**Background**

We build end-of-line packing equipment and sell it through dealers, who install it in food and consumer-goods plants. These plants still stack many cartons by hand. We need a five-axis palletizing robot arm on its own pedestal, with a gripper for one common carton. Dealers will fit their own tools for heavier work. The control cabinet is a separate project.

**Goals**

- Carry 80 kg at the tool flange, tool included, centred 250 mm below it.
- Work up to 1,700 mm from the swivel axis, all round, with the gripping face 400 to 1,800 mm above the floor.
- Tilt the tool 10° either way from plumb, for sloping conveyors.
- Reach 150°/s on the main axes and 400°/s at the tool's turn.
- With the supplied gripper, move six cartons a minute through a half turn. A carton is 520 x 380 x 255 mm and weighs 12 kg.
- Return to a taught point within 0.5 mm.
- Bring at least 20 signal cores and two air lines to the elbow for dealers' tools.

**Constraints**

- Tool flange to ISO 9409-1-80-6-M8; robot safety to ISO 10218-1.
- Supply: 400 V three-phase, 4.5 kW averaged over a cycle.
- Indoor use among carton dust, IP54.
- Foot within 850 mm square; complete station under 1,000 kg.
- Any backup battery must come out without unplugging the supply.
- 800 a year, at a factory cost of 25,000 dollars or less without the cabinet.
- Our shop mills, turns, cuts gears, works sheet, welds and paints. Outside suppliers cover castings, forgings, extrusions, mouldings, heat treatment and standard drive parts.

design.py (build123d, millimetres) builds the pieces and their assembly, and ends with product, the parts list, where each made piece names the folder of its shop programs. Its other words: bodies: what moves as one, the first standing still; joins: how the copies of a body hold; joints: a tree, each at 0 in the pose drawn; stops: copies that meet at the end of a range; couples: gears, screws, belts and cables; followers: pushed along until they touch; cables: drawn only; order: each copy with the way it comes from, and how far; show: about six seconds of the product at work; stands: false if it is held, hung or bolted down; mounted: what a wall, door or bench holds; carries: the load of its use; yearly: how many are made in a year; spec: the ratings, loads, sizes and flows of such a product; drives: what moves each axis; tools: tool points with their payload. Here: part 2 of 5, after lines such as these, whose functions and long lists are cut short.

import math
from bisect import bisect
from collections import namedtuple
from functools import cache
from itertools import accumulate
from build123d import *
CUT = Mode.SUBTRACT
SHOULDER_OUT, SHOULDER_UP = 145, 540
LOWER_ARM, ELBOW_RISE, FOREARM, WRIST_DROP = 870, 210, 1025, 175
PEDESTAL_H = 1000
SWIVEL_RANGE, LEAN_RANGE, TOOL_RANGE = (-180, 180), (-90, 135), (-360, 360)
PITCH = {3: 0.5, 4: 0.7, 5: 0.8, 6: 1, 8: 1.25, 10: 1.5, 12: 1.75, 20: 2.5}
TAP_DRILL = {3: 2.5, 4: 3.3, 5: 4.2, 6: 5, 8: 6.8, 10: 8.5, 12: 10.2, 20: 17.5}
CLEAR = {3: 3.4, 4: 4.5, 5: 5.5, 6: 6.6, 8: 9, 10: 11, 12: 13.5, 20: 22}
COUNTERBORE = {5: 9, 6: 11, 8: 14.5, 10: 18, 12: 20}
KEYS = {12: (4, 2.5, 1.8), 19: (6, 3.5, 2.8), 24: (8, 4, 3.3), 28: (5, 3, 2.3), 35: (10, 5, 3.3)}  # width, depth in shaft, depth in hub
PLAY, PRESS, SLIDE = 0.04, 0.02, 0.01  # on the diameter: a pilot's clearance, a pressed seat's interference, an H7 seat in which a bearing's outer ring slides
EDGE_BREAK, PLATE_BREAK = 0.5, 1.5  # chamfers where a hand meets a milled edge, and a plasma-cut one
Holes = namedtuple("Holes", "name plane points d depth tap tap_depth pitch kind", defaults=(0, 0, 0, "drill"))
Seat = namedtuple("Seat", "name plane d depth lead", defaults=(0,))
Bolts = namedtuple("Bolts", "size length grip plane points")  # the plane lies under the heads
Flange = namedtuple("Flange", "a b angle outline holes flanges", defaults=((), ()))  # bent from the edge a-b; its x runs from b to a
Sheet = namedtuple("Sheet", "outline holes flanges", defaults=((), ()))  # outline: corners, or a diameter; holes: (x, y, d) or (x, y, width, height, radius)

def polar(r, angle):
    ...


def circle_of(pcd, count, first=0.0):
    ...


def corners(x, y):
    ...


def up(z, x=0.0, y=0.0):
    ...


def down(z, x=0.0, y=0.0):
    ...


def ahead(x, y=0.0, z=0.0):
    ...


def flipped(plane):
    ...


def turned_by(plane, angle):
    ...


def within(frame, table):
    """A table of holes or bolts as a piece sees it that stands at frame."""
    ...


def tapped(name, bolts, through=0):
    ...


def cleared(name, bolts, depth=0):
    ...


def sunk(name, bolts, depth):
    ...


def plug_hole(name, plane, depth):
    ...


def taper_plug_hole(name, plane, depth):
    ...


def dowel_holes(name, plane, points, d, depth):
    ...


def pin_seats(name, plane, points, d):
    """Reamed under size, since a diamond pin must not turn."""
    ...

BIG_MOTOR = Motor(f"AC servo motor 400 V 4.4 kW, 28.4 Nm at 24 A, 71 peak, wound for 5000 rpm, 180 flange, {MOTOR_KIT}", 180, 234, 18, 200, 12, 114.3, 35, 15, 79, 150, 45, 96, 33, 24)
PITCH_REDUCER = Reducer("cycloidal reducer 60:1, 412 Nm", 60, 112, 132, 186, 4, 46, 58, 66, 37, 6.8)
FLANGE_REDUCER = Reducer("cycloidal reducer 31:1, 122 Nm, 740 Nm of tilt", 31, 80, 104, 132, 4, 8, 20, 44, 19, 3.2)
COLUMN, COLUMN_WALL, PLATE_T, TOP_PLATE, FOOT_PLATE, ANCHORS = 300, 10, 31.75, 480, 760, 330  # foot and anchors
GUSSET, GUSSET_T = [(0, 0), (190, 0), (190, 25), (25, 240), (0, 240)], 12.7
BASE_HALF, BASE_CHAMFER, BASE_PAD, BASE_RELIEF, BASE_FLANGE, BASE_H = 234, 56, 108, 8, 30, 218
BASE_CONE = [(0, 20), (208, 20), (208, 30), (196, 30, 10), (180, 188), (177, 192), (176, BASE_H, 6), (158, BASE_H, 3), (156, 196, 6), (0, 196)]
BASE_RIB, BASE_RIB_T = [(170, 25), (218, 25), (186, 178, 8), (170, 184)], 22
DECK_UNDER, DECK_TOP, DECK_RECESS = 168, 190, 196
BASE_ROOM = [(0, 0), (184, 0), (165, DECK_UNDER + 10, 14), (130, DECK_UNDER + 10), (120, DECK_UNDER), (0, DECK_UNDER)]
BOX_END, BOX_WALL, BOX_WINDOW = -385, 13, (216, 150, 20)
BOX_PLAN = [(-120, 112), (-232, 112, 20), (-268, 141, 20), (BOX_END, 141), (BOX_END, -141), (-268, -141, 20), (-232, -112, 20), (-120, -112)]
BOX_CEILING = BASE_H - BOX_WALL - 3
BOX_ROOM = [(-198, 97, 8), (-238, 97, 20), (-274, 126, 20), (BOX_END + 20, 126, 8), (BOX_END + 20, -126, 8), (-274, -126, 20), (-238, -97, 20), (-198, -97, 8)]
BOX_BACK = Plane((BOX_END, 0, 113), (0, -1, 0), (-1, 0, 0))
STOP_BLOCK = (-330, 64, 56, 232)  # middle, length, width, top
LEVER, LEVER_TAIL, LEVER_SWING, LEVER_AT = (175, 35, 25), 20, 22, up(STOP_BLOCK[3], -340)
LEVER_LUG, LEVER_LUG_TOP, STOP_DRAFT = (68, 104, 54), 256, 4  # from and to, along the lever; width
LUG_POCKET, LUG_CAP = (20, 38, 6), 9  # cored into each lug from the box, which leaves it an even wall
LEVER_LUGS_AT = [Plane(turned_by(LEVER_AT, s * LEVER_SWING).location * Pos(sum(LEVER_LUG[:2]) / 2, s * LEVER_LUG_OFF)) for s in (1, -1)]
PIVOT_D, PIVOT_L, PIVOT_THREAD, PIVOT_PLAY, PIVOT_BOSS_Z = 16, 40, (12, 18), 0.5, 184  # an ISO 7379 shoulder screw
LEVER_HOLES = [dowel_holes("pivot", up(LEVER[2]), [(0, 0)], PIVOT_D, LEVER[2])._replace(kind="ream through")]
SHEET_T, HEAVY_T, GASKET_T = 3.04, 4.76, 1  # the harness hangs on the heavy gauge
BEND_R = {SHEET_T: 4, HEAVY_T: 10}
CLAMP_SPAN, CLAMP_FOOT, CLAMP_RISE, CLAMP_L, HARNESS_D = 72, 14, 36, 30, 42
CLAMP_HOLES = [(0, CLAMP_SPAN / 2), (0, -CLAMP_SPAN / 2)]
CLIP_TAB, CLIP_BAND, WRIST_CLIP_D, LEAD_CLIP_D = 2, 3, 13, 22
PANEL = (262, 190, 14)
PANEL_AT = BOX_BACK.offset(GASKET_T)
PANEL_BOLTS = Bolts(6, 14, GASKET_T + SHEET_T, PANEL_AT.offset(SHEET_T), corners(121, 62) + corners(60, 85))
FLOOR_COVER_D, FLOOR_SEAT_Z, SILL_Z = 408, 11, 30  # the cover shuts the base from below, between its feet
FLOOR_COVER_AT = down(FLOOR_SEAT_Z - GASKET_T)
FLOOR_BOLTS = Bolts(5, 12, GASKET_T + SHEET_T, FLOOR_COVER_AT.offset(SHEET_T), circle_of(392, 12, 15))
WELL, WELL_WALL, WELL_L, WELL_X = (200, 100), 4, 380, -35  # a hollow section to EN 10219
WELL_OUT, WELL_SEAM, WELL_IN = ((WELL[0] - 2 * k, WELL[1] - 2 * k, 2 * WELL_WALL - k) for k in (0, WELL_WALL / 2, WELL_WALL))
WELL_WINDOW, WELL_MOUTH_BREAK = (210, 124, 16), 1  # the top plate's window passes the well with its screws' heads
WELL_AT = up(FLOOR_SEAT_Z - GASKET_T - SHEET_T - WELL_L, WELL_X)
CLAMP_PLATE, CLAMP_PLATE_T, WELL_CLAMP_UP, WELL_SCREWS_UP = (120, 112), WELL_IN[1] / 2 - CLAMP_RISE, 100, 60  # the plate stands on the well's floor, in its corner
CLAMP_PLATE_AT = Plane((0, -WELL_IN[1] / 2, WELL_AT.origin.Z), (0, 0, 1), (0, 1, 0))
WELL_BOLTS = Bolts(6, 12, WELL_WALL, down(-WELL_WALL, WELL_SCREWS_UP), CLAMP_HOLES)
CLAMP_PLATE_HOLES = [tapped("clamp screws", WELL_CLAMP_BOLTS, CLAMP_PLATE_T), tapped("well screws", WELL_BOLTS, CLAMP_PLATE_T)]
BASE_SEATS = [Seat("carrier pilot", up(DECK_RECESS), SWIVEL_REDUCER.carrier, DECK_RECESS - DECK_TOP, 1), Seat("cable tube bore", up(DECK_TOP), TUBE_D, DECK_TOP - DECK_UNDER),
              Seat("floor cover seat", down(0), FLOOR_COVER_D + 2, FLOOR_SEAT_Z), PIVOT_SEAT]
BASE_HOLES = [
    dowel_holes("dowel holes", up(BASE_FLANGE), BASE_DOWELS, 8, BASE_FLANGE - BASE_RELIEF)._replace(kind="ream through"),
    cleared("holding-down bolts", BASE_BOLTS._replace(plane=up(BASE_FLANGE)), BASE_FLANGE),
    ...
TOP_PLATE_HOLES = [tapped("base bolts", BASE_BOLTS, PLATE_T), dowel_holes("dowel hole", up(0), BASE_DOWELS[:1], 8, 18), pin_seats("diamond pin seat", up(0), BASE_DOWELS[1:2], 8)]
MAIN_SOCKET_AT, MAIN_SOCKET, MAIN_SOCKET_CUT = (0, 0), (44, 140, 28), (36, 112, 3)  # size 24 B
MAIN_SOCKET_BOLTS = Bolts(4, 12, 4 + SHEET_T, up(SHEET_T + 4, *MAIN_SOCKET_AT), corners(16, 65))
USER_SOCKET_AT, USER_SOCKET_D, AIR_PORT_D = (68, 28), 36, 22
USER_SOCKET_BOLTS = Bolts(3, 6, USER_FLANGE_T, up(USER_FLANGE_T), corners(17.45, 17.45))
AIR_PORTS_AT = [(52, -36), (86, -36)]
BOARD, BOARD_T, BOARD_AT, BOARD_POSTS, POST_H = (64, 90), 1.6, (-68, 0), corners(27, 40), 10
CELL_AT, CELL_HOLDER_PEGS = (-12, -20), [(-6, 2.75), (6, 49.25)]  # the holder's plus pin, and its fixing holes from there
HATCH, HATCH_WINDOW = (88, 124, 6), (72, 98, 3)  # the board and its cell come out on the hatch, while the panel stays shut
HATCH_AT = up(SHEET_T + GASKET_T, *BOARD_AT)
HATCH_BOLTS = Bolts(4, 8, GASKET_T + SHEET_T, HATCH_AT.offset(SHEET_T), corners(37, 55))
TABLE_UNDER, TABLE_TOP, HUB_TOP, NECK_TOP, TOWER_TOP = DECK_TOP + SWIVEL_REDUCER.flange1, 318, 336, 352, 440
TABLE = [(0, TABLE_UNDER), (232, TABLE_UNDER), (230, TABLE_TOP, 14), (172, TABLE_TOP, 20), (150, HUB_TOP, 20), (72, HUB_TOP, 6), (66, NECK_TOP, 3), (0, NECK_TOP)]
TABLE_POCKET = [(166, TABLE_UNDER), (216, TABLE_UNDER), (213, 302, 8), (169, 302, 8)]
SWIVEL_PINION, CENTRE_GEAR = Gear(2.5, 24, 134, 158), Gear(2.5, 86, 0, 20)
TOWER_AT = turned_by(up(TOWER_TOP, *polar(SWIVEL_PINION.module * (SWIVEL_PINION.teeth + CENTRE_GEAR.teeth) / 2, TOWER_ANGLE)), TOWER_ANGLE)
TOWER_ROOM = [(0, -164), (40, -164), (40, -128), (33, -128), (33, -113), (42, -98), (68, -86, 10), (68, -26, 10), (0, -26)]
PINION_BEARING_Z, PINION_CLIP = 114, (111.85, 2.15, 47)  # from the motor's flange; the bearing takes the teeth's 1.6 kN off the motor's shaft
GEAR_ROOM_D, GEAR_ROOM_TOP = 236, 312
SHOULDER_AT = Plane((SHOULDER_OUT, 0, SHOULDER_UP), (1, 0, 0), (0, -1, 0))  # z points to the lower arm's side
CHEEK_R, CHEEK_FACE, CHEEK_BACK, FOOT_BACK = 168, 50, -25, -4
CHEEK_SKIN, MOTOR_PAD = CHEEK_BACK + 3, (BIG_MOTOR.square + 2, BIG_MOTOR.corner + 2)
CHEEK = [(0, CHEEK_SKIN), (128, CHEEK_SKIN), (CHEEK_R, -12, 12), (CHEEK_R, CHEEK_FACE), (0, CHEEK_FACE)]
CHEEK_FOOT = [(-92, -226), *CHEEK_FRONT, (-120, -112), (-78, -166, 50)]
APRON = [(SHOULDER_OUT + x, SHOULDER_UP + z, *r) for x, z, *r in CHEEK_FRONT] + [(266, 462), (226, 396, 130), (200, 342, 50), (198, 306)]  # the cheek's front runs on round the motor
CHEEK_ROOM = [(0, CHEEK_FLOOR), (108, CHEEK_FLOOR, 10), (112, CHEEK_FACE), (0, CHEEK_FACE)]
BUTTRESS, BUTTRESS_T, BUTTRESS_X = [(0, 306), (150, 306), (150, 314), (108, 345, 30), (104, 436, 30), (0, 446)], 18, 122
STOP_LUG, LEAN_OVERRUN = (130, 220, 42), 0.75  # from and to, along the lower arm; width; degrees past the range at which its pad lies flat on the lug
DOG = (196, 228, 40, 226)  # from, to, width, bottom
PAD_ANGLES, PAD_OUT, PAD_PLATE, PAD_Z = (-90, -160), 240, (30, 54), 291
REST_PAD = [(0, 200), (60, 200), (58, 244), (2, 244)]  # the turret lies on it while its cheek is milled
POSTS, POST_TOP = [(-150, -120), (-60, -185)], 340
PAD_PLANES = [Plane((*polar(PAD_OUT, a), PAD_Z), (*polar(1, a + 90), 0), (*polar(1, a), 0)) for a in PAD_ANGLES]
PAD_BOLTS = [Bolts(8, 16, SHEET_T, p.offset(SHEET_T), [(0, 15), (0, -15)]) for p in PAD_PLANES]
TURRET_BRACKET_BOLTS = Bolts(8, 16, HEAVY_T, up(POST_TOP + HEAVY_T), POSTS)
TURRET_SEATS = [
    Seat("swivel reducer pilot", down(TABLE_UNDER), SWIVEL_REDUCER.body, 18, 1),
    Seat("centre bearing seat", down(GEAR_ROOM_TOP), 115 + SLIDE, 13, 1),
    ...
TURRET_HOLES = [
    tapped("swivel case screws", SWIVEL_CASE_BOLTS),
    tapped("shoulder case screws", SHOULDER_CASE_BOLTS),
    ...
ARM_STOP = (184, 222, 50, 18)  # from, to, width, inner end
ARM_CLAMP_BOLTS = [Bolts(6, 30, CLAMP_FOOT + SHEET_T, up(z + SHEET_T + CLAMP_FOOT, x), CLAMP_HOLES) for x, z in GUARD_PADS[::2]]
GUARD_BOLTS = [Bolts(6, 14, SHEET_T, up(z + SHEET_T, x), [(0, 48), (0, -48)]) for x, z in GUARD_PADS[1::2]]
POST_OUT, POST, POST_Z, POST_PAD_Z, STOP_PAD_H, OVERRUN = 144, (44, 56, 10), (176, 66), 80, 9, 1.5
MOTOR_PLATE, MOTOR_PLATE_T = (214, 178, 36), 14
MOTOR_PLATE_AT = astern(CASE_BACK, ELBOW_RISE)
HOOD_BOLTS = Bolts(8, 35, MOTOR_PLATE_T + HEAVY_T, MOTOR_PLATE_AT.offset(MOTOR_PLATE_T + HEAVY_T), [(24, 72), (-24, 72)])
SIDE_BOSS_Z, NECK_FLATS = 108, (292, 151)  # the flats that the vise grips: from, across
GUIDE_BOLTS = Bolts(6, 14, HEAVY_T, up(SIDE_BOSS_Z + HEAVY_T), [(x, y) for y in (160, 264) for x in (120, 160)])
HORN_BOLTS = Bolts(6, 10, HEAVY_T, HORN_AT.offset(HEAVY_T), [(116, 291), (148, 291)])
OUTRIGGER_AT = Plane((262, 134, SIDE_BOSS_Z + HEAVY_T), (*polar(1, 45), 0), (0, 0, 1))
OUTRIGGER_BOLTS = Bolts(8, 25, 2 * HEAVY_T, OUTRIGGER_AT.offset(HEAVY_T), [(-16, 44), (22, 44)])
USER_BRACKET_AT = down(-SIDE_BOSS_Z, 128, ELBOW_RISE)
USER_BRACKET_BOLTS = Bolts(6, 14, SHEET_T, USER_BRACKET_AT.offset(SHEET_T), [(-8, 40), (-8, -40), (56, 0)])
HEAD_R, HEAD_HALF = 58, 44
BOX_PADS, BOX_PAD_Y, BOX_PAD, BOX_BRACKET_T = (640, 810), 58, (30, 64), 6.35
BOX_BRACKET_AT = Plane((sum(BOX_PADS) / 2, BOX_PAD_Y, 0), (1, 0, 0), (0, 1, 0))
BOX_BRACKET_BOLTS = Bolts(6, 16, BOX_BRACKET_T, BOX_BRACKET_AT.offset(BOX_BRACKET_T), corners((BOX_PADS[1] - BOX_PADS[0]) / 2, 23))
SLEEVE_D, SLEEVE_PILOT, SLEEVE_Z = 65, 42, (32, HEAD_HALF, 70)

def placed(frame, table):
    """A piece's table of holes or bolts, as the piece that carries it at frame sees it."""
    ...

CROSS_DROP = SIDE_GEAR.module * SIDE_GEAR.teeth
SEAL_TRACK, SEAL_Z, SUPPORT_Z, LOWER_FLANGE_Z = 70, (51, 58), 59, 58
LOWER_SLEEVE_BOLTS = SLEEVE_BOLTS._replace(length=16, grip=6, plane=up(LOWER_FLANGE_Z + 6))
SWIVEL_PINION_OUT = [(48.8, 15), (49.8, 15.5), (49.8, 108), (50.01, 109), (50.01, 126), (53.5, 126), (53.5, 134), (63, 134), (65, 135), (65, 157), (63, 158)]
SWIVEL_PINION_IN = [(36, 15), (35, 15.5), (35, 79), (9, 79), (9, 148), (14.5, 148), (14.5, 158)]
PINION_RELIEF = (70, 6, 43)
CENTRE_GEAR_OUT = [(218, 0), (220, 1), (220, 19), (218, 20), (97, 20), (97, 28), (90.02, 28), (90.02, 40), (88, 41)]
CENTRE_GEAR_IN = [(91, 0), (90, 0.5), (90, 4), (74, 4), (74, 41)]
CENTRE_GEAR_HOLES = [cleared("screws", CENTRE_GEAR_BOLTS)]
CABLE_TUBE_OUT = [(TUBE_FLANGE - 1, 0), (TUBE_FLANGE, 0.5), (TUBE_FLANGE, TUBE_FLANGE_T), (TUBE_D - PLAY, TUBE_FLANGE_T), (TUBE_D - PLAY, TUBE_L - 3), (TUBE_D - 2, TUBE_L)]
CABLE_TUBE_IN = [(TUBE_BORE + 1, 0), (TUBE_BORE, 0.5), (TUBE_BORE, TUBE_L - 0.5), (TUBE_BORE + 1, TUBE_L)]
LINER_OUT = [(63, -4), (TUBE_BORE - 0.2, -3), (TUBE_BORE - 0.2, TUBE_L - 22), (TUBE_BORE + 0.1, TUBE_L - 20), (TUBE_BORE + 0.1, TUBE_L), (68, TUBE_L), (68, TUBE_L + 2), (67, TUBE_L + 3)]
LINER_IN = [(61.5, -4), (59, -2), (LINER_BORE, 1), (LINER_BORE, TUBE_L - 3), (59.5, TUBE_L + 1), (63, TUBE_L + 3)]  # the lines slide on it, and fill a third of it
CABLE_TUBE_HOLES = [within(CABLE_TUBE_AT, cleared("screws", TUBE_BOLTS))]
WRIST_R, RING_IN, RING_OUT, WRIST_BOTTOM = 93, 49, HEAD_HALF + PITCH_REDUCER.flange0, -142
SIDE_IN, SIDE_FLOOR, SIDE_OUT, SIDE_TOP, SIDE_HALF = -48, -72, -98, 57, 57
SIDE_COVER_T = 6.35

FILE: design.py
SIDE_COVER = [(SIDE_HALF - 1, SIDE_TOP - 2, 19), (1 - SIDE_HALF, SIDE_TOP - 2, 19), (1 - SIDE_HALF, WRIST_BOTTOM + 1, 15), (SIDE_HALF - 1, WRIST_BOTTOM + 1, 15)]
SIDE_COVER_AT = up(SIDE_OUT - GASKET_T - SIDE_COVER_T)
SIDE_COVER_BOLTS = Bolts(5, 16, SIDE_COVER_T + GASKET_T, flipped(SIDE_COVER_AT), [(s * x, y) for x, y in ((45, -45), (45, 131), (47, CROSS_DROP / 2)) for s in (1, -1)])
WRIST_CLIP_AT = Plane(SIDE_COVER_BOLTS.plane.location * Pos(*SIDE_COVER_BOLTS.points[-1]) * Rot(0, 0, -90))  # the last screw is longer, and holds the clip of the gripper's lines
WRIST_CLIP_BOLT = Bolts(5, 18, SIDE_COVER_BOLTS.grip + CLIP_TAB, WRIST_CLIP_AT.offset(CLIP_TAB), [(0, 0)])
COVER_ONLY_BOLTS = SIDE_COVER_BOLTS._replace(points=SIDE_COVER_BOLTS.points[:-1])
# Grease in and out, for the flange's gears and reducer and for the side gears
WRIST_PLUGS = [ahead(73, -104), up(75, 0, -107), *[ahead(SIDE_HALF, y, (SIDE_FLOOR + SIDE_OUT) / 2) for y in (-110, 22)]]
WRIST_RECESS = Holes("recess that starts the port in the sloping wall", WRIST_PLUGS[1].offset(7), [(0, 0)], COUNTERBORE[8], 7)
WRIST_PORTS = [WRIST_RECESS, *[taper_plug_hole("grease port", p, depth) for p, depth in zip(WRIST_PLUGS, (55, 57, 18, 18))]]
PITCH_COVER_AT = up(HEAD_HALF + PITCH_REDUCER.flange1)
PITCH_COVER_OUT = [(185, 0), (186, 0.5), (186, 8), (176, 16), (112, 19), (98, 26)]
PITCH_COVER_IN = [(133, 0), (132, 0.5), (132, 10), (9, 10)]
PITCH_CASE_BOLTS = Bolts(6, 35, 21, up(RING_OUT + 21), circle_of(160, 12))
PITCH_COVER_PLUG = up(26)
PITCH_COVER_HOLES = [within(PITCH_COVER_AT, h) for h in (sunk("screw heads", PITCH_CASE_BOLTS, 9), cleared("screws", PITCH_CASE_BOLTS, 9))] + [plug_hole("grease port", PITCH_COVER_PLUG, 16)]
LOWER_SLEEVE_AT = down(0, 0, -CROSS_DROP)
WRIST_UNDER = Plane((0, WRIST_BOTTOM, 0), (1, 0, 0), (0, -1, 0))
FLANGE_REDUCER_AT = flipped(WRIST_UNDER.offset(FLANGE_REDUCER.flange1))
FLANGE_CASE_BOLTS = Bolts(5, 20, 12, WRIST_UNDER.offset(12), circle_of(120, 12, 15))
WRIST_SEATS = [
    Seat("pitch reducer bore", up(RING_OUT), PITCH_REDUCER.body, RING_OUT - RING_IN + 2, 1),
    Seat("seat of support bearing and seal", down(SIDE_FLOOR), 85 + SLIDE, -SIDE_FLOOR - SEAL_Z[0], 1), Seat("trunnion passage", down(-SEAL_Z[0]), SEAL_TRACK + 2, 5),
    Seat("sleeve pocket", down(SIDE_FLOOR, 0, -CROSS_DROP), SLEEVE_D + 1, -SIDE_FLOOR - LOWER_FLANGE_Z), Seat("sleeve bore", down(-LOWER_FLANGE_Z, 0, -CROSS_DROP), SLEEVE_PILOT, 50, 0.5),
    Seat("flange reducer pilot", WRIST_UNDER, FLANGE_REDUCER.body, 25, 1), Seat("mitre room", WRIST_UNDER.offset(-25), 44, 32),
]
WRIST_CLAMP_HOLES = Holes("two case screw holes, through for the fixture", up(RING_OUT), PITCH_CASE_BOLTS.points[::6], TAP_DRILL[6], RING_OUT - RING_IN, kind="through")
WRIST_HOLES = [tapped("pitch case screws", PITCH_CASE_BOLTS), WRIST_CLAMP_HOLES, tapped("sleeve screws", placed(LOWER_SLEEVE_AT, LOWER_SLEEVE_BOLTS)), tapped("side cover screws", SIDE_COVER_BOLTS),
               tapped("flange case screws", FLANGE_CASE_BOLTS), *WRIST_PORTS]

# ------------------------------------------------------------------ tool flange, ISO 9409-1-80-6-M8, and gripper: z up from the flange's face
TOOL_AT = Plane((0, -WRIST_DROP, 0), (1, 0, 0), (0, 1, 0))
FLANGE_T, TOOL_PCD, TOOL_PILOT, TOOL_DOWEL = 15, 80, 50, [polar(40, 90)]
TOOL_FLANGE_OUT = [(98, 0), (100, 1), (100, 14.5), (99, FLANGE_T)]
TOOL_FLANGE_SEATS = [Seat("tool pilot", down(0), TOOL_PILOT, 6, 0.5), Seat("carrier pilot", up(FLANGE_T), FLANGE_REDUCER.carrier, 2, 0.5)]  # the floor between them shuts the reducer's grease in
FLANGE_PCD, FLANGE_O_RING = 62, 30
FLANGE_BOLTS, FLANGE_DOWEL = Bolts(5, 16, 7, down(6), circle_of(FLANGE_PCD, 6, 19) + circle_of(FLANGE_PCD, 6, 41)), [(FLANGE_PCD / 2, 0)]
ADAPTER_T, GRIP_PLATE_T, GRIPPER_PILOT = 22, 12.7, 25
GRIP_PLATE_Z = -ADAPTER_T - SHEET_T - GRIP_PLATE_T
TOOL_BOLTS = Bolts(8, 25, 13, down(-13), circle_of(TOOL_PCD, 6))
GRIPPER_BOLTS, GRIPPER_DOWEL = Bolts(8, 30, SHEET_T + GRIP_PLATE_T, down(GRIP_PLATE_Z), corners(*polar(TOOL_PCD / 2, 30))), [polar(TOOL_PCD / 2, 270)]
TOOL_FLANGE_HOLES = [sunk("screw heads", FLANGE_BOLTS, 6), cleared("screws", FLANGE_BOLTS), tapped("tool screws", TOOL_BOLTS, FLANGE_T),
                     *[dowel_holes(name, down(0), [(x, -y) for x, y in points], d, FLANGE_T)._replace(kind="ream through") for name, points, d in (("tool dowel", TOOL_DOWEL, 8), ("carrier dowel", FLANGE_DOWEL, 6))]]
ADAPTER_OUT = [(24, -34), (GRIPPER_PILOT - PLAY, -33.5), (GRIPPER_PILOT - PLAY, -ADAPTER_T), (99, -ADAPTER_T), (100, 0.5 - ADAPTER_T), (100, -0.5), (99, 0), (TOOL_PILOT - PLAY, 0), (TOOL_PILOT - PLAY, 4.5), (49, 5)]
ADAPTER_HOLES = [sunk("screw heads", TOOL_BOLTS, ADAPTER_T - TOOL_BOLTS.grip), cleared("screws", TOOL_BOLTS), tapped("gripper screws", GRIPPER_BOLTS, ADAPTER_T),
                 pin_seats("flange dowel", up(0), TOOL_DOWEL, 8), pin_seats("gripper dowel", down(-ADAPTER_T), [(x, -y) for x, y in GRIPPER_DOWEL], 8)]
# The gripper is the user's, made for these cartons and not for the arm's 80 kg. At -60 kPa its cups pull 470 N, and with friction 0.5 hold
# 12 kg twice over up to 7 m/s2 sideways; the palletizing program keeps to that.
TRAY, TRAY_H, CUPS, CUP_D, CUP_Z, CUP_STUD, CUP_PORT = (452, 306), 60, corners(139, 101), 50, -140, 12, 44
GRIP_PLATE = [(160, 88, 14), (132, 124, 14), (0, 58, 60), (-132, 124, 14), (-160, 88, 14), (-84, 0, 40), (-160, -88, 14), (-132, -124, 14), (0, -58, 60), (132, -124, 14), (160, -88, 14), (84, 0, 40)]
TRAY_BOLTS = Bolts(6, 14, SHEET_T, up(SHEET_T), corners(116, 80))  # from the tray's underside
GRIP_PLATE_HOLES = [Holes("cup stems", up(GRIP_PLATE_T), CUPS, TAP_DRILL[12], GRIP_PLATE_T, 12, GRIP_PLATE_T, PITCH[12], "through"), placed(up(GRIP_PLATE_T), tapped("tray screws", TRAY_BOLTS, GRIP_PLATE_T)),
                    *[dowel_holes(name, up(GRIP_PLATE_T), points, d, GRIP_PLATE_T)._replace(kind="ream through") for name, points, d in (("pilot", [(0, 0)], GRIPPER_PILOT), ("dowel", GRIPPER_DOWEL, 8.02))]]
SWITCH_AT, HOSE_PORT_AT = (196, -112), (165, -60)
CARTON = (520, 380, 255)

# ------------------------------------------------------------------ sheet metal
SETBACK, HEAVY_SETBACK = (t + BEND_R[t] for t in (SHEET_T, HEAVY_T))


def rectangle(x0, y0, x1, y1, r=0):
    return [(x0, y0, r), (x1, y0, r), (x1, y1, r), (x0, y1, r)]


def tab(width, length, r=6):
    return [(0, 0), (width, 0), (width, length, r), (0, length, r)]


def screw_holes(bolts, frame=None, d=0):
    plane = within(frame, bolts).plane if frame else bolts.plane
    return [(*tuple(plane.from_local_coords(p))[:2], d or CLEAR[bolts.size]) for p in bolts.points]


def guard(x0, x1, half, bolts):
    """A rubbing plate under the harness, its long edges turned in towards the arm."""
    lip = tab(x1 - x0, 16)
    return Sheet(rectangle(x0, -half, x1, half), [h for b in bolts for h in screw_holes(b)], [Flange((x0, -half), (x1, -half), -30, lip), Flange((x1, half), (x0, half), -30, lip)])


LOWER_GUARD = guard(100, 302, 68, [ARM_CLAMP_BOLTS[0], GUARD_BOLTS[0]])
UPPER_GUARD = guard(440, 645, 68, [ARM_CLAMP_BOLTS[1], GUARD_BOLTS[1]])
PAD_COVER = Sheet(rectangle(-PAD_PLATE[0] / 2, -PAD_PLATE[1] / 2, PAD_PLATE[0] / 2, PAD_PLATE[1] / 2, 4), screw_holes(PAD_BOLTS[0], PAD_PLANES[0]))
TURRET_CLAMP_AT = turned_by(up(POST_TOP + HEAVY_T, -196, -185), -112)
TURRET_CLAMP_BOLTS = Bolts(6, 25, CLAMP_FOOT + HEAVY_T, TURRET_CLAMP_AT.offset(CLAMP_FOOT), CLAMP_HOLES)
TURRET_BRACKET = Sheet(
    [(-140, -100, 12), (-243, -138, 12), (-243, -205), (-243, -285), (-237, -285), (-225, -297), (-225, -303), (-140, -303), (-130, -250, 20), (-40, -200, 12), (-44, -165, 12)],
    screw_holes(TURRET_BRACKET_BOLTS) + screw_holes(TURRET_CLAMP_BOLTS),
    [Flange((-243, -205), (-243, -285), 90, tab(80, 38, 10)), Flange((-225, -303), (-140, -303), 90, [(0, 0), (85, 0), (85, 32, 10), (22, 74, 10), (0, 42, 10)])])
ELBOW_GUIDE = Sheet([(104, 140, 10), (236, 124, 10), (274, 162, 30), (280, 200, 14), (244, 212, 14), (205, 180, 14), (174, 184, 12), (174, 304, 10), (104, 304, 10)], screw_holes(GUIDE_BOLTS) + screw_holes(OUTRIGGER_BOLTS))
GUIDE_HOLES = [within(up(SIDE_BOSS_Z), tapped("horn screws", HORN_BOLTS, HEAVY_T))]
GUIDE_HORN = Sheet([(104, 278, 6), (190, 278, 40), (262, 262, 10), (246, 318, 60), (186, 342, 60), (104, 342, 10)], screw_holes(HORN_BOLTS))
SHIELD, SHIELD_PAD_T = [(116, 60, 10), (76, 60, 20), (30, 40, 20), (0, 40, 10)], 10  # the harness rubs on a pad under the outrigger's shield
SHIELD_BOLTS = Bolts(4, 14, HEAVY_T, down(0), [(104, -14), (82, -46), (36, -20), (14, -20)])
SHIELD_PAD = Sheet([(0, 2, 4), (SHIELD[0][0], 2, 4), *SHIELD])
SHIELD_PAD_HOLES = [within(up(HEAVY_T), tapped("shield screws", SHIELD_BOLTS, SHIELD_PAD_T))]
CLIP_BOLT = Bolts(6, 14, CLIP_TAB + HEAVY_T, up(CLIP_TAB), [(0, 0)])
OUTRIGGER_CLIP, HOOD_CLIP = (96, 132), (75, 30)  # where their screws pass the flanges
OUTRIGGER = Sheet([(-36, 0), (42, 0), (42, 60, 8), (-36, 60, 8)], screw_holes(OUTRIGGER_BOLTS, OUTRIGGER_AT), [
    Flange((-36, 0), (42, 0), 90, [(0, 0), (78, 0), (78, 20, 20), (106, 104, 20), (106, 158, 8), (166, 170, 6), (166, 203), (50, 203), (50, 197), (46, 193), (40, 193), (40, 120), (40, 100), (0, 44, 20)], [(*OUTRIGGER_CLIP, CLEAR[6])], [
        Flange((166, 203), (50, 203), 90, [(0, 0), (SHIELD[0][0], 0), *SHIELD], screw_holes(SHIELD_BOLTS)),
        Flange((40, 193), (40, 120), 90, [(0, 0), (73, 0), (73, 48, 8), (0, 24, 8)])])])
HOOD_AT = MOTOR_PLATE_AT.offset(MOTOR_PLATE_T)
HOOD_BEND = 191 - CLIP_BOLT.size - HEAVY_SETBACK  # the clip screw's head is the robot's top
HOOD = Sheet([(-46, 60, 6), (46, 60, 6), (46, 96, 10), (80, 140, 10), (80, HOOD_BEND), (-80, HOOD_BEND), (-80, 140, 10), (-46, 96, 10)], screw_holes(HOOD_BOLTS, HOOD_AT),
             [Flange((80, HOOD_BEND), (-80, HOOD_BEND), -90, rectangle(0, 0, 160, 116), [(*HOOD_CLIP, CLEAR[6])], [Flange((160, 116), (0, 116), -90, tab(160, 20))])])
USER_PORTS, USER_SOCKET = [(30, 26), (30, 64)], (92, 48)
USER_BRACKET = Sheet([(-22, -60, 8), (76, -60), (76, 60), (-22, 60, 8)], screw_holes(USER_BRACKET_BOLTS, USER_BRACKET_AT), [
    Flange((76, -60), (76, 60), 90, tab(120, 203 - SIDE_BOSS_Z - SETBACK, 8), [(*USER_SOCKET, USER_SOCKET_D), *[(*p, AIR_PORT_D) for p in USER_PORTS]])])
VALVE_BOX, VALVE_BOX_WALL, VALVE_LID_H, BOX_RISE = (210, 110, 56), 3, 24, 25
BOX_POSTS = corners(52, 42)
BOX_BRACKET = Sheet(rectangle(-116, -52, 116, 52, 8), screw_holes(BOX_BRACKET_BOLTS, BOX_BRACKET_AT))
BOX_BRACKET_HOLES = [Holes("box spacers", up(BOX_BRACKET_T), BOX_POSTS, TAP_DRILL[5], BOX_BRACKET_T, 5, BOX_BRACKET_T, PITCH[5], "through")]
CONNECTOR_PANEL = Sheet(rectangle(-PANEL[0] / 2, -PANEL[1] / 2, PANEL[0] / 2, PANEL[1] / 2, PANEL[2]),
                        [*screw_holes(PANEL_BOLTS, PANEL_AT), *screw_holes(MAIN_SOCKET_BOLTS), (*MAIN_SOCKET_AT, *MAIN_SOCKET_CUT), (*USER_SOCKET_AT, USER_SOCKET_D), *[(*p, AIR_PORT_D) for p in AIR_PORTS_AT], (*BOARD_AT, *HATCH_WINDOW)])
PANEL_HOLES = [placed(up(SHEET_T, *USER_SOCKET_AT), tapped("user socket screws", USER_SOCKET_BOLTS, SHEET_T)), tapped("hatch screws", HATCH_BOLTS, SHEET_T)]
CELL_HATCH = Sheet(rectangle(-HATCH[0] / 2, -HATCH[1] / 2, HATCH[0] / 2, HATCH[1] / 2, HATCH[2]), screw_holes(HATCH_BOLTS, HATCH_AT))
HATCH_HOLES = [Holes("board posts", up(SHEET_T), BOARD_POSTS, TAP_DRILL[3], SHEET_T, 3, SHEET_T, PITCH[3], "through")]
HATCH_GASKET = Sheet(CELL_HATCH.outline, [*CELL_HATCH.holes, (0, 0, *HATCH_WINDOW)])
FLOOR_COVER = Sheet(FLOOR_COVER_D, [*screw_holes(FLOOR_BOLTS, FLOOR_COVER_AT), (WELL_X, 0, *WELL_IN)])
FLOOR_GASKET = Sheet(FLOOR_COVER_D, [*screw_holes(FLOOR_BOLTS, FLOOR_COVER_AT), (0, 0, 2 * BASE_ROOM[1][0])])
WELL_FLOOR = Sheet([(*p, WELL_SEAM[2]) for p in corners(WELL_SEAM[0] / 2, WELL_SEAM[1] / 2)])
WELL_HOLES = [within(WELL_AT, placed(CLAMP_PLATE_AT, cleared("well screws", WELL_BOLTS)))]
PANEL_GASKET = Sheet(CONNECTOR_PANEL.outline, [*screw_holes(PANEL_BOLTS, PANEL_AT), (0, 0, *BOX_WINDOW)])
TRAY_X, TRAY_Y = TRAY[0] / 2 - SETBACK, TRAY[1] / 2 - SETBACK
TRAY_NOTCH, TRAY_RIM = 3, down(SHEET_T - TRAY_H)
TRAY_EDGES = [((TRAY_X, TRAY_NOTCH - TRAY_Y), (TRAY_X, TRAY_Y - TRAY_NOTCH)), ((TRAY_X - TRAY_NOTCH, TRAY_Y), (TRAY_NOTCH - TRAY_X, TRAY_Y)),
              ((-TRAY_X, TRAY_Y - TRAY_NOTCH), (-TRAY_X, TRAY_NOTCH - TRAY_Y)), ((TRAY_NOTCH - TRAY_X, -TRAY_Y), (TRAY_X - TRAY_NOTCH, -TRAY_Y))]
GRIPPER_TRAY = Sheet([p for edge in TRAY_EDGES for p in edge], [(0, 0, GRIPPER_PILOT + 1), (*GRIPPER_DOWEL[0], CLEAR[8]), *screw_holes(GRIPPER_BOLTS), *screw_holes(TRAY_BOLTS), (*SWITCH_AT, AIR_PORT_D), (*HOSE_PORT_AT, AIR_PORT_D)],
                     [Flange(a, b, -90, rectangle(0, 0, math.dist(a, b), TRAY_H - SETBACK)) for a, b in TRAY_EDGES])


# ------------------------------------------------------------------ lofted bodies
def section(x, y0, y1, z0, z1, n, mid, slope, side):
    """The outline across X at x: y0 to y1 wide at height mid, z0 to z1 high. n: 2 an ellipse, 3 full, 6 nearly square; (above, below) if they differ. Both halves lean in from mid by slope, the draft."""
    y, half, edges = (y0 + y1) / 2, (y1 - y0) / 2, []
    for high, power in zip((z1 - mid, z0 - mid), n if isinstance(n, tuple) else (n, n)):
        if abs(high) < 1e-6:
            edges.append(Edge.make_line((x, y1, mid), (x, y0, mid)))
            continue
        lean = min(slope * abs(high), 0.6 * half)
        turns = [k * math.pi / 400 for k in range(401)]
        rise = [abs(math.sin(t)) ** (2 / power) if 0 < k < 400 else 0 for k, t in enumerate(turns)]
        fine = [Vector(x, y + (half - lean * r) * math.copysign(abs(math.cos(t)) ** (2 / power), math.cos(t)), mid + high * r) for t, r in zip(turns, rise)]
        run = [0, *accumulate((b - a).length for a, b in zip(fine, fine[1:]))]
        spots = [(bisect(run, s := run[-1] * k / 12) - 1, s) for k in range(1, 12)]
        points = [fine[0], *(fine[i] + (fine[i + 1] - fine[i]) * ((s - run[i]) / (run[i + 1] - run[i])) for i, s in spots), fine[-1]]
        ways = [Vector(0, -lean, way * high).normalized() * (run[-1] / 12) for way in (1, -1)]
        edges.append(Edge.make_spline(points, ways, parameters=list(range(13)), scale=False))
    return Wire([edges[side < 0], Edge.make_line((x, y0, mid), (x, y1, mid))] if side else edges)


def rounded(s, depth, how):
    """Rows that close the end s over depth: a "dome", a barrel about "y" or "z" (which narrows at its tip, for draft), or "flat" with an edge of that radius."""
    x, y0, y1, z0, z1, n, mid = s
    y, out = (y0 + y1) / 2, []
    for f in (0.12, 0.2, 0.3, 0.4, 0.5, 0.6, 0.7, 0.8, 0.87, 0.93, 0.97, 0.99, 1):
        fy, fz = {"dome": (f, f), "y": (1, f), "z": (f, 1 - (1 - f) ** 4 * 1.3), "flat": (1, 1)}[how]
        edge = abs(depth) * (1 - f) * (how == "flat")
        out.append((x + depth * (1 - math.sqrt(1 - f * f)), y + (y0 - y) * fy + edge, y + (y1 - y) * fy - edge, mid + (z0 - mid) * fz + edge, mid + (z1 - mid) * fz - edge, n, mid))
    return out


def even(rows):
    """Rows at even steps, on curves that pass through the given ones and never overshoot them: a loft through uneven sections bulges."""
    flat = [(*r[:5], *(r[5] if isinstance(r[5], tuple) else (r[5], r[5])), r[6]) for r in rows]
    steps = [math.hypot(b[0] - a[0], max(abs(v - u) for u, v in zip(a[1:5], b[1:5]))) for a, b in zip(flat, flat[1:])]
    rates = [[(v - u) / h for u, v in zip(a, b)] for a, b, h in zip(flat, flat[1:], steps)]
    slopes = [rates[0], *([2 * p * q / (p + q) if p * q > 0 else 0 for p, q in zip(a, b)] for a, b in zip(rates, rates[1:])), rates[-1]]
    out, count = [], min(max(round(sum(steps) / 15), 20), 40)
    for i in range(count):
        s, k = i * sum(steps) / (count - 1), 0
        while k < len(steps) - 1 and s > steps[k]:
            s, k = s - steps[k], k + 1
        t, h = s / steps[k], steps[k]
        r = [(1 + 2 * t) * (1 - t) ** 2 * a + t * (1 - t) ** 2 * h * p + t * t * (3 - 2 * t) * b + t * t * (t - 1) * h * q for a, b, p, q in zip(flat[k], flat[k + 1], slopes[k], slopes[k + 1])]
        out.append((*r[:5], (r[5], r[6]), r[7]))
    return out


def laid(rows, wall, start, end, past):
    rows = [(*r[:5], r[5] if len(r) > 5 else 2.5, r[6] if len(r) > 6 else (r[3] + r[4]) / 2) for r in rows]
    if wall:
        slope = lambda k, i: (rows[min(k + 1, len(rows) - 1)][i] - rows[max(k - 1, 0)][i]) / (rows[min(k + 1, len(rows) - 1)][0] - rows[max(k - 1, 0)][0])
        rows = [(r[0], *(r[i] + wall * math.hypot(1, slope(k, i)) * (1 if i % 2 else -1) for i in range(1, 5)), *r[5:]) for k, r in enumerate(rows)]
    for way, how in ((1, start), (-1, end)):
        first, rest = (rows[0], rows[1:]) if way > 0 else (rows[-1], rows[-2::-1])
        first = (first[0] + way * (wall if how else -past * bool(wall)), *first[1:])
        rows = ((rounded(first, way * max(how[0] - wall, 1), how[1]) if how else [first]) + rest)[::way]
    return even(rows)


def body(rows, wall=0.0, start=None, end=None, side=0, past=1.0, draft=1.5, at=Plane.XY):
    """A smooth solid along X through rows (x, y0, y1, z0, z1, n, mid); n and mid may be left off; mid = z0 (a flat bottom) is for solid bodies with square or dome ends only.
    start, end: (depth, "dome", "y", "z" or "flat") closes that end inside the first or last x, round or with an edge radius, and the next row lies further in than depth; None cuts it square and leaves it open.
    With wall: the room inside, which runs past an open end. side: 1 or -1 gives only what lies above or below mid; a room then reaches 1 past it, so that a half shell is the one less the other. at: where X, Y and Z lie."""
    rows = [(*r[:6], r[6] - side * bool(wall)) for r in laid(rows, wall, start, end, past)]
    near = [(rows[max(k - 1, 0)], rows[min(k + 1, len(rows) - 1)]) for k in range(len(rows))]
    steep = [min(math.hypot(1, max(abs(b[1] - a[1]), abs(b[2] - a[2])) / (b[0] - a[0])), 4) for a, b in near]
    return Solid.make_loft([at * section(*r, math.tan(math.radians(draft)) * s, side) for r, s in zip(rows, steep)])


# ------------------------------------------------------------------ features; those that return nothing act on the part that is being built
def sketch(points):
    """A face through points (x, y) or (x, y, corner radius)."""
    face = Face(Wire.make_polygon([p[:2] for p in points]))
    for x, y, r in (p for p in points if len(p) > 2 and p[2]):
        face = face.fillet_2d(r, [face.vertices().sort_by_distance((x, y, 0))[0]])
    return face if face.normal_at().Z > 0 else -face


def disc(d, x=0.0, y=0.0):
    return Face(Wire.make_circle(d / 2, up(0, x, y)))


def oblong(width, height, r=0.0, x=0.0, y=0.0):
    return sketch(rectangle(x - width / 2, y - height / 2, x + width / 2, y + height / 2, r))


def hexagon(across_flats):
    return sketch(circle_of(across_flats / math.cos(math.pi / 6), 6))


def cornered(square, across):
    """A square with its corners cut back to a diagonal of across."""
    a, b = square / 2, across / math.sqrt(2) - square / 2
    return [(a, -b), (a, b), (b, a), (-b, a), (-a, b), (-a, -b), (-b, -a), (b, -a)]


def spun(profile, plane=Plane.XY):
    """The solid that a profile of (radius, height) sweeps about the plane's z."""
    return plane * Solid.revolve(Plane.XZ * sketch(profile), 360, Axis.Z)


def turn(profile, plane=Plane.XY, mode=Mode.ADD):
    revolve(plane * (Plane.XZ * sketch(profile)), Axis(plane.origin, plane.z_dir), mode=mode)


def turn_diameters(outside, inside=()):
    """A turned blank from its outside and its bore, each a list of (diameter, z)."""
    inside = inside or [(0, outside[0][1]), (0, outside[-1][1])]
    turn([(d / 2, z) for d, z in (*outside, *inside[::-1])])


def ring(inner, outer, z0, z1, plane=Plane.XY, mode=Mode.ADD):
    turn(rectangle(inner / 2, z0, outer / 2, z1), plane, mode)


def prism(face, z0, z1, plane=Plane.XY, mode=Mode.ADD, taper=0.0):
    start = plane.offset(z0) * (face if z1 > z0 else -face)
    extrude(start, abs(z1 - z0), dir=plane.z_dir * math.copysign(1, z1 - z0), taper=taper, mode=mode)


def repeat(solid, plane, points, mode=Mode.ADD):
    add([plane.location * Pos(*p) * solid for p in points], mode=mode)


def boss(d, z0, z1, draft=3):
    """A drafted round boss, d across at its top z1."""
    return spun([(0, z0), (d / 2 + abs(z1 - z0) * math.tan(math.radians(draft)), z0), (d / 2, z1), (0, z1)])


def drill(tables):
    for h in tables:
        r, over = h.d / 2, 0.5 if "through" in h.kind else 0
        point = 0 if over or h.kind == "flat" else r / math.tan(math.radians(59))
        mouth = [(h.tap / 2, over), (h.tap / 2, -h.tap_depth - over * (h.tap_depth == h.depth))] if h.tap else [(r, over)]
        shank = [] if h.tap_depth == h.depth else [(r, -h.tap_depth)] * bool(h.tap) + [(r, -h.depth - over)]
        repeat(spun([(0, over), *mouth, *shank, (0, -h.depth - over - point)]), h.plane, h.points, CUT)


def bore(seats):
    for s in seats:
        r = s.d / 2
        turn([(0, 0), (r + s.lead, 0), *[(r, -s.lead)] * bool(s.lead), (r, -s.depth), (0, -s.depth)], s.plane, CUT)


def faces_in(solid, plane):
    return [f for f in solid.faces().filter_by(GeomType.PLANE) if f.normal_at().dot(plane.z_dir) > 0.9999 and abs(plane.to_local_coords(f.center()).Z) < 0.001]


def break_edges(builder, *planes, size=EDGE_BREAK):
    """Chamfers the outlines of the faces that lie in these planes."""
    chamfer([edge for plane in planes for face in faces_in(builder.part, plane) for edge in face.outer_wire().edges()], size)


def break_mouths(tables):
    for h in tables:
        r = (h.tap or h.d) / 2 + EDGE_BREAK
        repeat(spun([(0, 0), (r, 0), (0, -r)]), h.plane, h.points, CUT)


def both_ends(tables):
    """Through holes, seen from where they go in and from where they come out."""
    return [*tables, *[h._replace(plane=flipped(h.plane.offset(-h.depth)), points=[(x, -y) for x, y in h.points]) for h in tables]]


def key_seat(d, middle, length):
    """A round-ended keyseat on the +x side of a shaft."""
    width, depth, _ = KEYS[d]
    extrude(ahead(d / 2 - depth, 0, middle) * slot(length + 0.2, width), depth + 1, mode=CUT)


def slot(length, width):
    a, r = (length - width) / 2, width / 2
    return Face(Wire([Edge.make_line((-a, -r), (a, -r)), Edge.make_three_point_arc((a, -r), (a + r, 0), (a, r)), Edge.make_line((a, r), (-a, r)), Edge.make_three_point_arc((-a, r), (-a - r, 0), (-a, -r))]))


def keyway(d, z0, z1):
    width, _, depth = KEYS[d]
    prism(sketch(rectangle(0, -width / 2, d / 2 + depth, width / 2)), z0, z1, mode=CUT)


def key(d, middle, length):
    width, depth, proud = KEYS[d]
    extrude(ahead(d / 2 - depth, 0, middle) * slot(length, width - 0.02), depth + proud - 0.3)


BACKLASH, PRESSURE_ANGLE = 0.04, math.radians(20)


def flank(module, teeth, thinned=BACKLASH, depth=(1.25, 1)):
    """One flank of an involute tooth, root to tip: (radius, half angle). depth: modules under and over the pitch circle."""
    pitch = module * teeth / 2
    base, root, tip = pitch * math.cos(PRESSURE_ANGLE), pitch - depth[0] * module, pitch + depth[1] * module
    involute = lambda r: math.tan(a := math.acos(min(base / r, 1))) - a
    half = (math.pi * module / 2 - thinned) / (2 * pitch) + involute(pitch)
    start = max(base, root)
    return [(r, half - involute(r)) for r in [root] * (root < base) + [start + (tip - start) * k / 4 for k in range(5)]]


def toothed(side, teeth):
    """The outline of a wheel with a tooth on +x."""
    return sketch([polar(r, 360 * k / teeth + way * math.degrees(a)) for k in range(teeth) for way in (-1, 1) for r, a in side[::-way]])


def cut_teeth(gear, thinned=BACKLASH):
    gaps = disc(gear.module * (gear.teeth + 4)) - toothed(flank(gear.module, gear.teeth, thinned), gear.teeth)
    prism(gaps.faces()[0], gear.z0, gear.z1, mode=CUT)

def broach_of(spline):
    """The section of a splined hole."""
    return toothed(flank(spline.module, spline.teeth, 0, (1.1, 1.2)), spline.teeth)


def sheet_face(sheet):
    holes = [disc(h[2], *h[:2]) if len(h) == 3 else oblong(*h[2:], *h[:2]) for h in sheet.holes]
    blank = sketch(sheet.outline) if isinstance(sheet.outline, list) else disc(sheet.outline)
    return Face(blank.outer_wire(), [h.outer_wire() for h in holes])


def hinge_of(flange):
    return Plane((*flange.b[:2], 0), (flange.a[0] - flange.b[0], flange.a[1] - flange.b[1], 0), (0, 0, 1)).location


def folded(flange, thickness=SHEET_T):
    """Where a flange's own plane lies on its parent, and the height of its bend's axis."""
    axis = thickness + BEND_R[thickness] if flange.angle > 0 else -BEND_R[thickness]
    return hinge_of(flange) * Pos(0, 0, axis) * Rot(flange.angle, 0, 0) * Pos(0, 0, -axis), axis


def fold(sheet, at=Location(), thickness=SHEET_T):
    """A sheet with its bends and flanges."""
    prism(sheet_face(sheet), 0, thickness, Plane(at))
    for flange in getattr(sheet, "flanges", ()):
        place, height = folded(flange, thickness)
        hinge = Plane(at * hinge_of(flange))
        edge = hinge * (Plane.XZ * sketch(rectangle(0, 0, math.dist(flange.a, flange.b), thickness)))
        revolve(edge, Axis(hinge.from_local_coords((0, 0, height)), hinge.x_dir * math.copysign(1, flange.angle)), abs(flange.angle))
        fold(flange, at * place, thickness)


def tapered(face, z0, z1, draft, edge=0.0):
    """A prism that narrows from z0 to z1, where its edge is rounded."""
    solid = Solid.extrude(Pos(0, 0, z0) * face, (0, 0, z1 - z0))
    solid = solid.draft(solid.faces().sort_by(Axis.Z)[1:-1], up(z0) if z1 > z0 else down(z0), draft)
    return solid.fillet(edge, solid.faces().sort_by(Axis.Z)[-(z1 > z0)].edges()) if edge else solid


def drafted(face, z0, z1, parting=0.0, draft=2.0, edge=0.0):
    """A solid that is widest at the parting and draws both ways from it, its far edges rounded."""
    return tapered(face, parting, z0, draft, edge).fuse(tapered(face, parting, z1, draft, edge))


# ------------------------------------------------------------------ pedestal
def make_column():
    with BuildPart() as column:
        prism(oblong(COLUMN, COLUMN, 2 * COLUMN_WALL), 0, PEDESTAL_H - 2 * PLATE_T)
        prism(oblong(COLUMN - 2 * COLUMN_WALL, COLUMN - 2 * COLUMN_WALL, COLUMN_WALL), 0, PEDESTAL_H, mode=CUT)
    return column.part


TOP_PLATE_CUT = Sheet([(*p, 10) for p in cornered(TOP_PLATE, 604)], [(WELL_X, 0, *WELL_WINDOW)])
FOOT_PLATE_CUT = Sheet(rectangle(-FOOT_PLATE / 2, -FOOT_PLATE / 2, FOOT_PLATE / 2, FOOT_PLATE / 2, 30), [(0, 0, 120)])
FOOT_PLATE_HOLES = [Holes("floor anchors", up(PLATE_T), corners(ANCHORS, ANCHORS) + corners(ANCHORS, 110), CLEAR[20], PLATE_T, kind="through")]


def make_top_plate():
    with BuildPart() as plate:
        prism(sheet_face(TOP_PLATE_CUT), -PLATE_T, 0)
        break_edges(plate, up(0), down(-PLATE_T), size=PLATE_BREAK)
        drill(TOP_PLATE_HOLES)
        break_mouths(both_ends(TOP_PLATE_HOLES[:1]))
    return plate.part


def make_foot_plate():
    with BuildPart() as plate:
        prism(sheet_face(FOOT_PLATE_CUT), 0, PLATE_T)
        break_edges(plate, up(PLATE_T), down(0), size=PLATE_BREAK)
        drill(FOOT_PLATE_HOLES)
        break_mouths(both_ends(FOOT_PLATE_HOLES))
    return plate.part


def make_gusset():
    with BuildPart() as gusset:
        prism(sketch(GUSSET), 0, GUSSET_T)
    return gusset.part


# ------------------------------------------------------------------ base
@cache
def base_body():
    with BuildPart() as base:
        plan = sketch([(*p, 24) for p in cornered(2 * BASE_HALF, (2 * BASE_HALF - BASE_CHAMFER) * math.sqrt(2))])
        prism(plan, BASE_RELIEF, BASE_FLANGE, taper=3)
        fillet(base.faces().sort_by(Axis.Z)[-1].edges(), 4)
        for x, y in corners(BASE_HALF, BASE_HALF):  # four feet
            foot = plan & oblong(2 * (BASE_HALF - BASE_PAD), 2 * (BASE_HALF - BASE_PAD), 16, x, y)
            prism(foot.faces()[0], BASE_RELIEF, 0, taper=3)
        turn(BASE_CONE)
        for angle in (45, 135, 225, 315):
            add(Rot(0, 0, angle) * ((Plane.XZ.location * drafted(sketch(BASE_RIB), -BASE_RIB_T, BASE_RIB_T, draft=12)) & tapered(oblong(120, BASE_RIB_T, 0, 190), BASE_RELIEF, BASE_H, 1.5)))
        box = tapered(sketch([(x - 20 * (x == BOX_END), y, *r) for x, y, *r in BOX_PLAN]), BASE_RELIEF, BASE_H - 2, 1, 8)
        add(box.split(BOX_BACK, Keep.BOTTOM) - spun(rectangle(0, 100, 160, BASE_H)))
        middle, length, width, top = STOP_BLOCK
        prism(oblong(length, width, 10, middle), BASE_H - 6, top, taper=5)
        near, far, width = LEVER_LUG
        lug = tapered(oblong(far - near, width, 8), BASE_H - 6 - top, LEVER_LUG_TOP - top, STOP_DRAFT, 3)
        add([plane * lug for plane in LEVER_LUGS_AT])
    return base.part


@cache
def base_room():
    with BuildPart() as room:
        turn(BASE_ROOM)
        prism(sketch(BOX_ROOM), BASE_RELIEF + BOX_WALL, BOX_CEILING)
        prism(oblong(120, 190, 6, -196), SILL_Z, DECK_UNDER + 12)  # the way from the box into the cone
        repeat(boss(32, BASE_H, PIVOT_BOSS_Z), Plane.XY, [tuple(LEVER_AT.origin)[:2]], CUT)
        prism(oblong(*BOX_WINDOW), 0, -30, BOX_BACK)
        pocket = tapered(oblong(*LUG_POCKET), BOX_CEILING - 1 - STOP_BLOCK[3], LEVER_LUG_TOP - LUG_CAP - STOP_BLOCK[3], STOP_DRAFT, 2)
        add([plane * pocket for plane in LEVER_LUGS_AT])
    return room.part


def make_base():
    with BuildPart() as base:
        add(base_body())
        add(base_room(), mode=CUT)
        bore(BASE_SEATS)
        drill(BASE_HOLES)
    return base.part


def make_cable_tube():
    with BuildPart() as tube:
        turn_diameters(CABLE_TUBE_OUT, CABLE_TUBE_IN)
        drill(CABLE_TUBE_HOLES)
    return tube.part


def make_tube_liner():
    with BuildPart() as liner:
        turn_diameters(LINER_OUT, LINER_IN)
    return liner.part


def make_floor_cover():
    with BuildPart() as cover:
        fold(FLOOR_COVER)
        chamfer(faces_in(cover.part, down(0))[0].inner_wires().sort_by(SortBy.LENGTH)[-1].edges(), WELL_MOUTH_BREAK)
    return cover.part


def make_harness_well():
    with BuildPart() as well:
        prism(oblong(*WELL_OUT), 0, WELL_L)
        prism(oblong(*WELL_IN), 0, WELL_L, mode=CUT)
        drill(WELL_HOLES)
    return well.part


def make_well_floor():
    with BuildPart() as floor:
        fold(WELL_FLOOR)
    return floor.part


def make_clamp_plate():
    with BuildPart() as plate:
        prism(oblong(*CLAMP_PLATE, 0, CLAMP_PLATE[0] / 2), 0, CLAMP_PLATE_T)
        drill(CLAMP_PLATE_HOLES)
    return plate.part


def make_floor_gasket():
    with BuildPart() as gasket:
        fold(FLOOR_GASKET, thickness=GASKET_T)
    return gasket.part


def make_stop_lever():
    length, width, height = LEVER
    with BuildPart() as lever:
        prism(oblong(length, width, 0, length / 2 - LEVER_TAIL), 0, height)
        drill(LEVER_HOLES)
    return lever.part


def make_connector_panel():
    with BuildPart() as panel:
        fold(CONNECTOR_PANEL)
        drill(PANEL_HOLES)
    return panel.part


def make_panel_gasket():
    with BuildPart() as gasket:
        fold(PANEL_GASKET, thickness=GASKET_T)
    return gasket.part


def make_cell_hatch():
    with BuildPart() as hatch:
        fold(CELL_HATCH)
        drill(HATCH_HOLES)
    return hatch.part


def make_hatch_gasket():
    with BuildPart() as gasket:
        fold(HATCH_GASKET, thickness=GASKET_T)
    return gasket.part


def make_backup_board():
    with BuildPart() as board:
        fold(Sheet(rectangle(-BOARD[0] / 2, -BOARD[1] / 2, BOARD[0] / 2, BOARD[1] / 2), [(x, y, 3.2) for x, y in BOARD_POSTS]), thickness=BOARD_T)
        drill([Holes("cell holder", up(BOARD_T, *CELL_AT), CELL_HOLDER_PEGS, 2.65, BOARD_T, kind="through")])
    return board.part


# ------------------------------------------------------------------ turret
TOWER_PLAN = [(*p, 14) for p in cornered(BIG_MOTOR.square + 8, BIG_MOTOR.corner + 10)]


@cache
def turret_body():
    with BuildPart() as turret:
        turn(TABLE)
        prism(sketch(TOWER_PLAN), TABLE_UNDER - TOWER_TOP, 0, TOWER_AT, taper=1)
        turn(CHEEK, SHOULDER_AT)
        prism(sketch([(*p, 10) for p in cornered(*MOTOR_PAD)]), CHEEK_BACK, CHEEK_SKIN, SHOULDER_AT)
        prism(sketch(CHEEK_FOOT), FOOT_BACK, CHEEK_FACE - 4, SHOULDER_AT)
        prism(sketch(BUTTRESS), BUTTRESS_X - BUTTRESS_T / 2, BUTTRESS_X + BUTTRESS_T / 2, Plane.YZ)
        add(Pos(0, -FOOT_BACK, 0) * Solid.revolve(Plane.XZ * sketch(APRON), 60, Axis.Z) & Solid.extrude(Plane.YZ * sketch(BUTTRESS), (2 * SHOULDER_OUT + 10, 0, 0)))
        near, far, width = STOP_LUG
        aside = ARM_STOP[2] / 2 + STOP_PAD_H + width / 2
        for way, end in zip((-1, 1), LEAN_RANGE):  # the lower arm's pads meet these just past its range
            prism(oblong(far - near, width, 6, (near + far) / 2, -way * aside), FOOT_BACK + 2, CHEEK_FACE - 6, turned_by(SHOULDER_AT, 90 - end - way * LEAN_OVERRUN))
        near, far, width, bottom = DOG
        prism(oblong(far - near, width, 6, (near + far) / 2), TABLE_UNDER, bottom, taper=3)
        for angle in PAD_ANGLES:
            prism(sketch([(200, -22), (PAD_OUT, -18), (PAD_OUT, 18), (200, 22)]), TABLE_UNDER, TABLE_TOP + 4, turned_by(Plane.XY, angle))
        prism(sketch(REST_PAD), TABLE_UNDER, TABLE_TOP + 4)
        repeat(boss(26, TABLE_TOP - 6, POST_TOP, 6), Plane.XY, POSTS)
    return turret.part


def table_rim(turret):
    """The three long arcs of the table's lower edge, between tower and pads."""
    return faces_in(turret, down(TABLE_UNDER))[0].outer_wire().edges().sort_by(Edge.length)[-3:]


@cache
def turret_pocket():
    """The hollow under the table's rim, which stops short of the pinion, the dog and the pads."""
    with BuildPart() as pocket:
        for start, sweep in ((16, 82), (138, 55), (207, 56), (277, 67)):
            revolve(Rot(0, 0, start) * (Plane.XZ * sketch(TABLE_POCKET)), Axis.Z, sweep)
    return pocket.part


@cache
def turret_room():
    with BuildPart() as room:
        turn([(0, TABLE_UNDER), (GEAR_ROOM_D / 2, TABLE_UNDER), (GEAR_ROOM_D / 2, GEAR_ROOM_TOP, 4), (0, GEAR_ROOM_TOP)])
        turn(TOWER_ROOM, TOWER_AT)
    return room.part


def make_turret():
    with BuildPart() as turret:
        add(turret_body())
        break_edges(turret, TOWER_AT, SHOULDER_AT.offset(CHEEK_FACE))
        chamfer(table_rim(turret.part), EDGE_BREAK)
        add([turret_pocket(), turret_room()], mode=CUT)
        turn(CHEEK_ROOM, SHOULDER_AT, CUT)
        bore(TURRET_SEATS)
        drill(TURRET_HOLES)
    return turret.part


def make_centre_gear():
    with BuildPart() as gear:
        turn_diameters(CENTRE_GEAR_OUT, CENTRE_GEAR_IN)
        cut_teeth(CENTRE_GEAR)
        drill(CENTRE_GEAR_HOLES)
    return gear.part


def make_swivel_pinion():
    with BuildPart() as pinion:
        turn_diameters(SWIVEL_PINION_OUT, SWIVEL_PINION_IN)
        z, width, d = PINION_RELIEF
        ring(0, d, z, z + width, mode=CUT)
        keyway(BIG_MOTOR.shaft, BIG_MOTOR.collar, z)
        groove(PINION_CLIP, 50)
        cut_teeth(SWIVEL_PINION)
    return pinion.part


def make_pad_cover():
    with BuildPart() as cover:
        fold(PAD_COVER)
    return cover.part
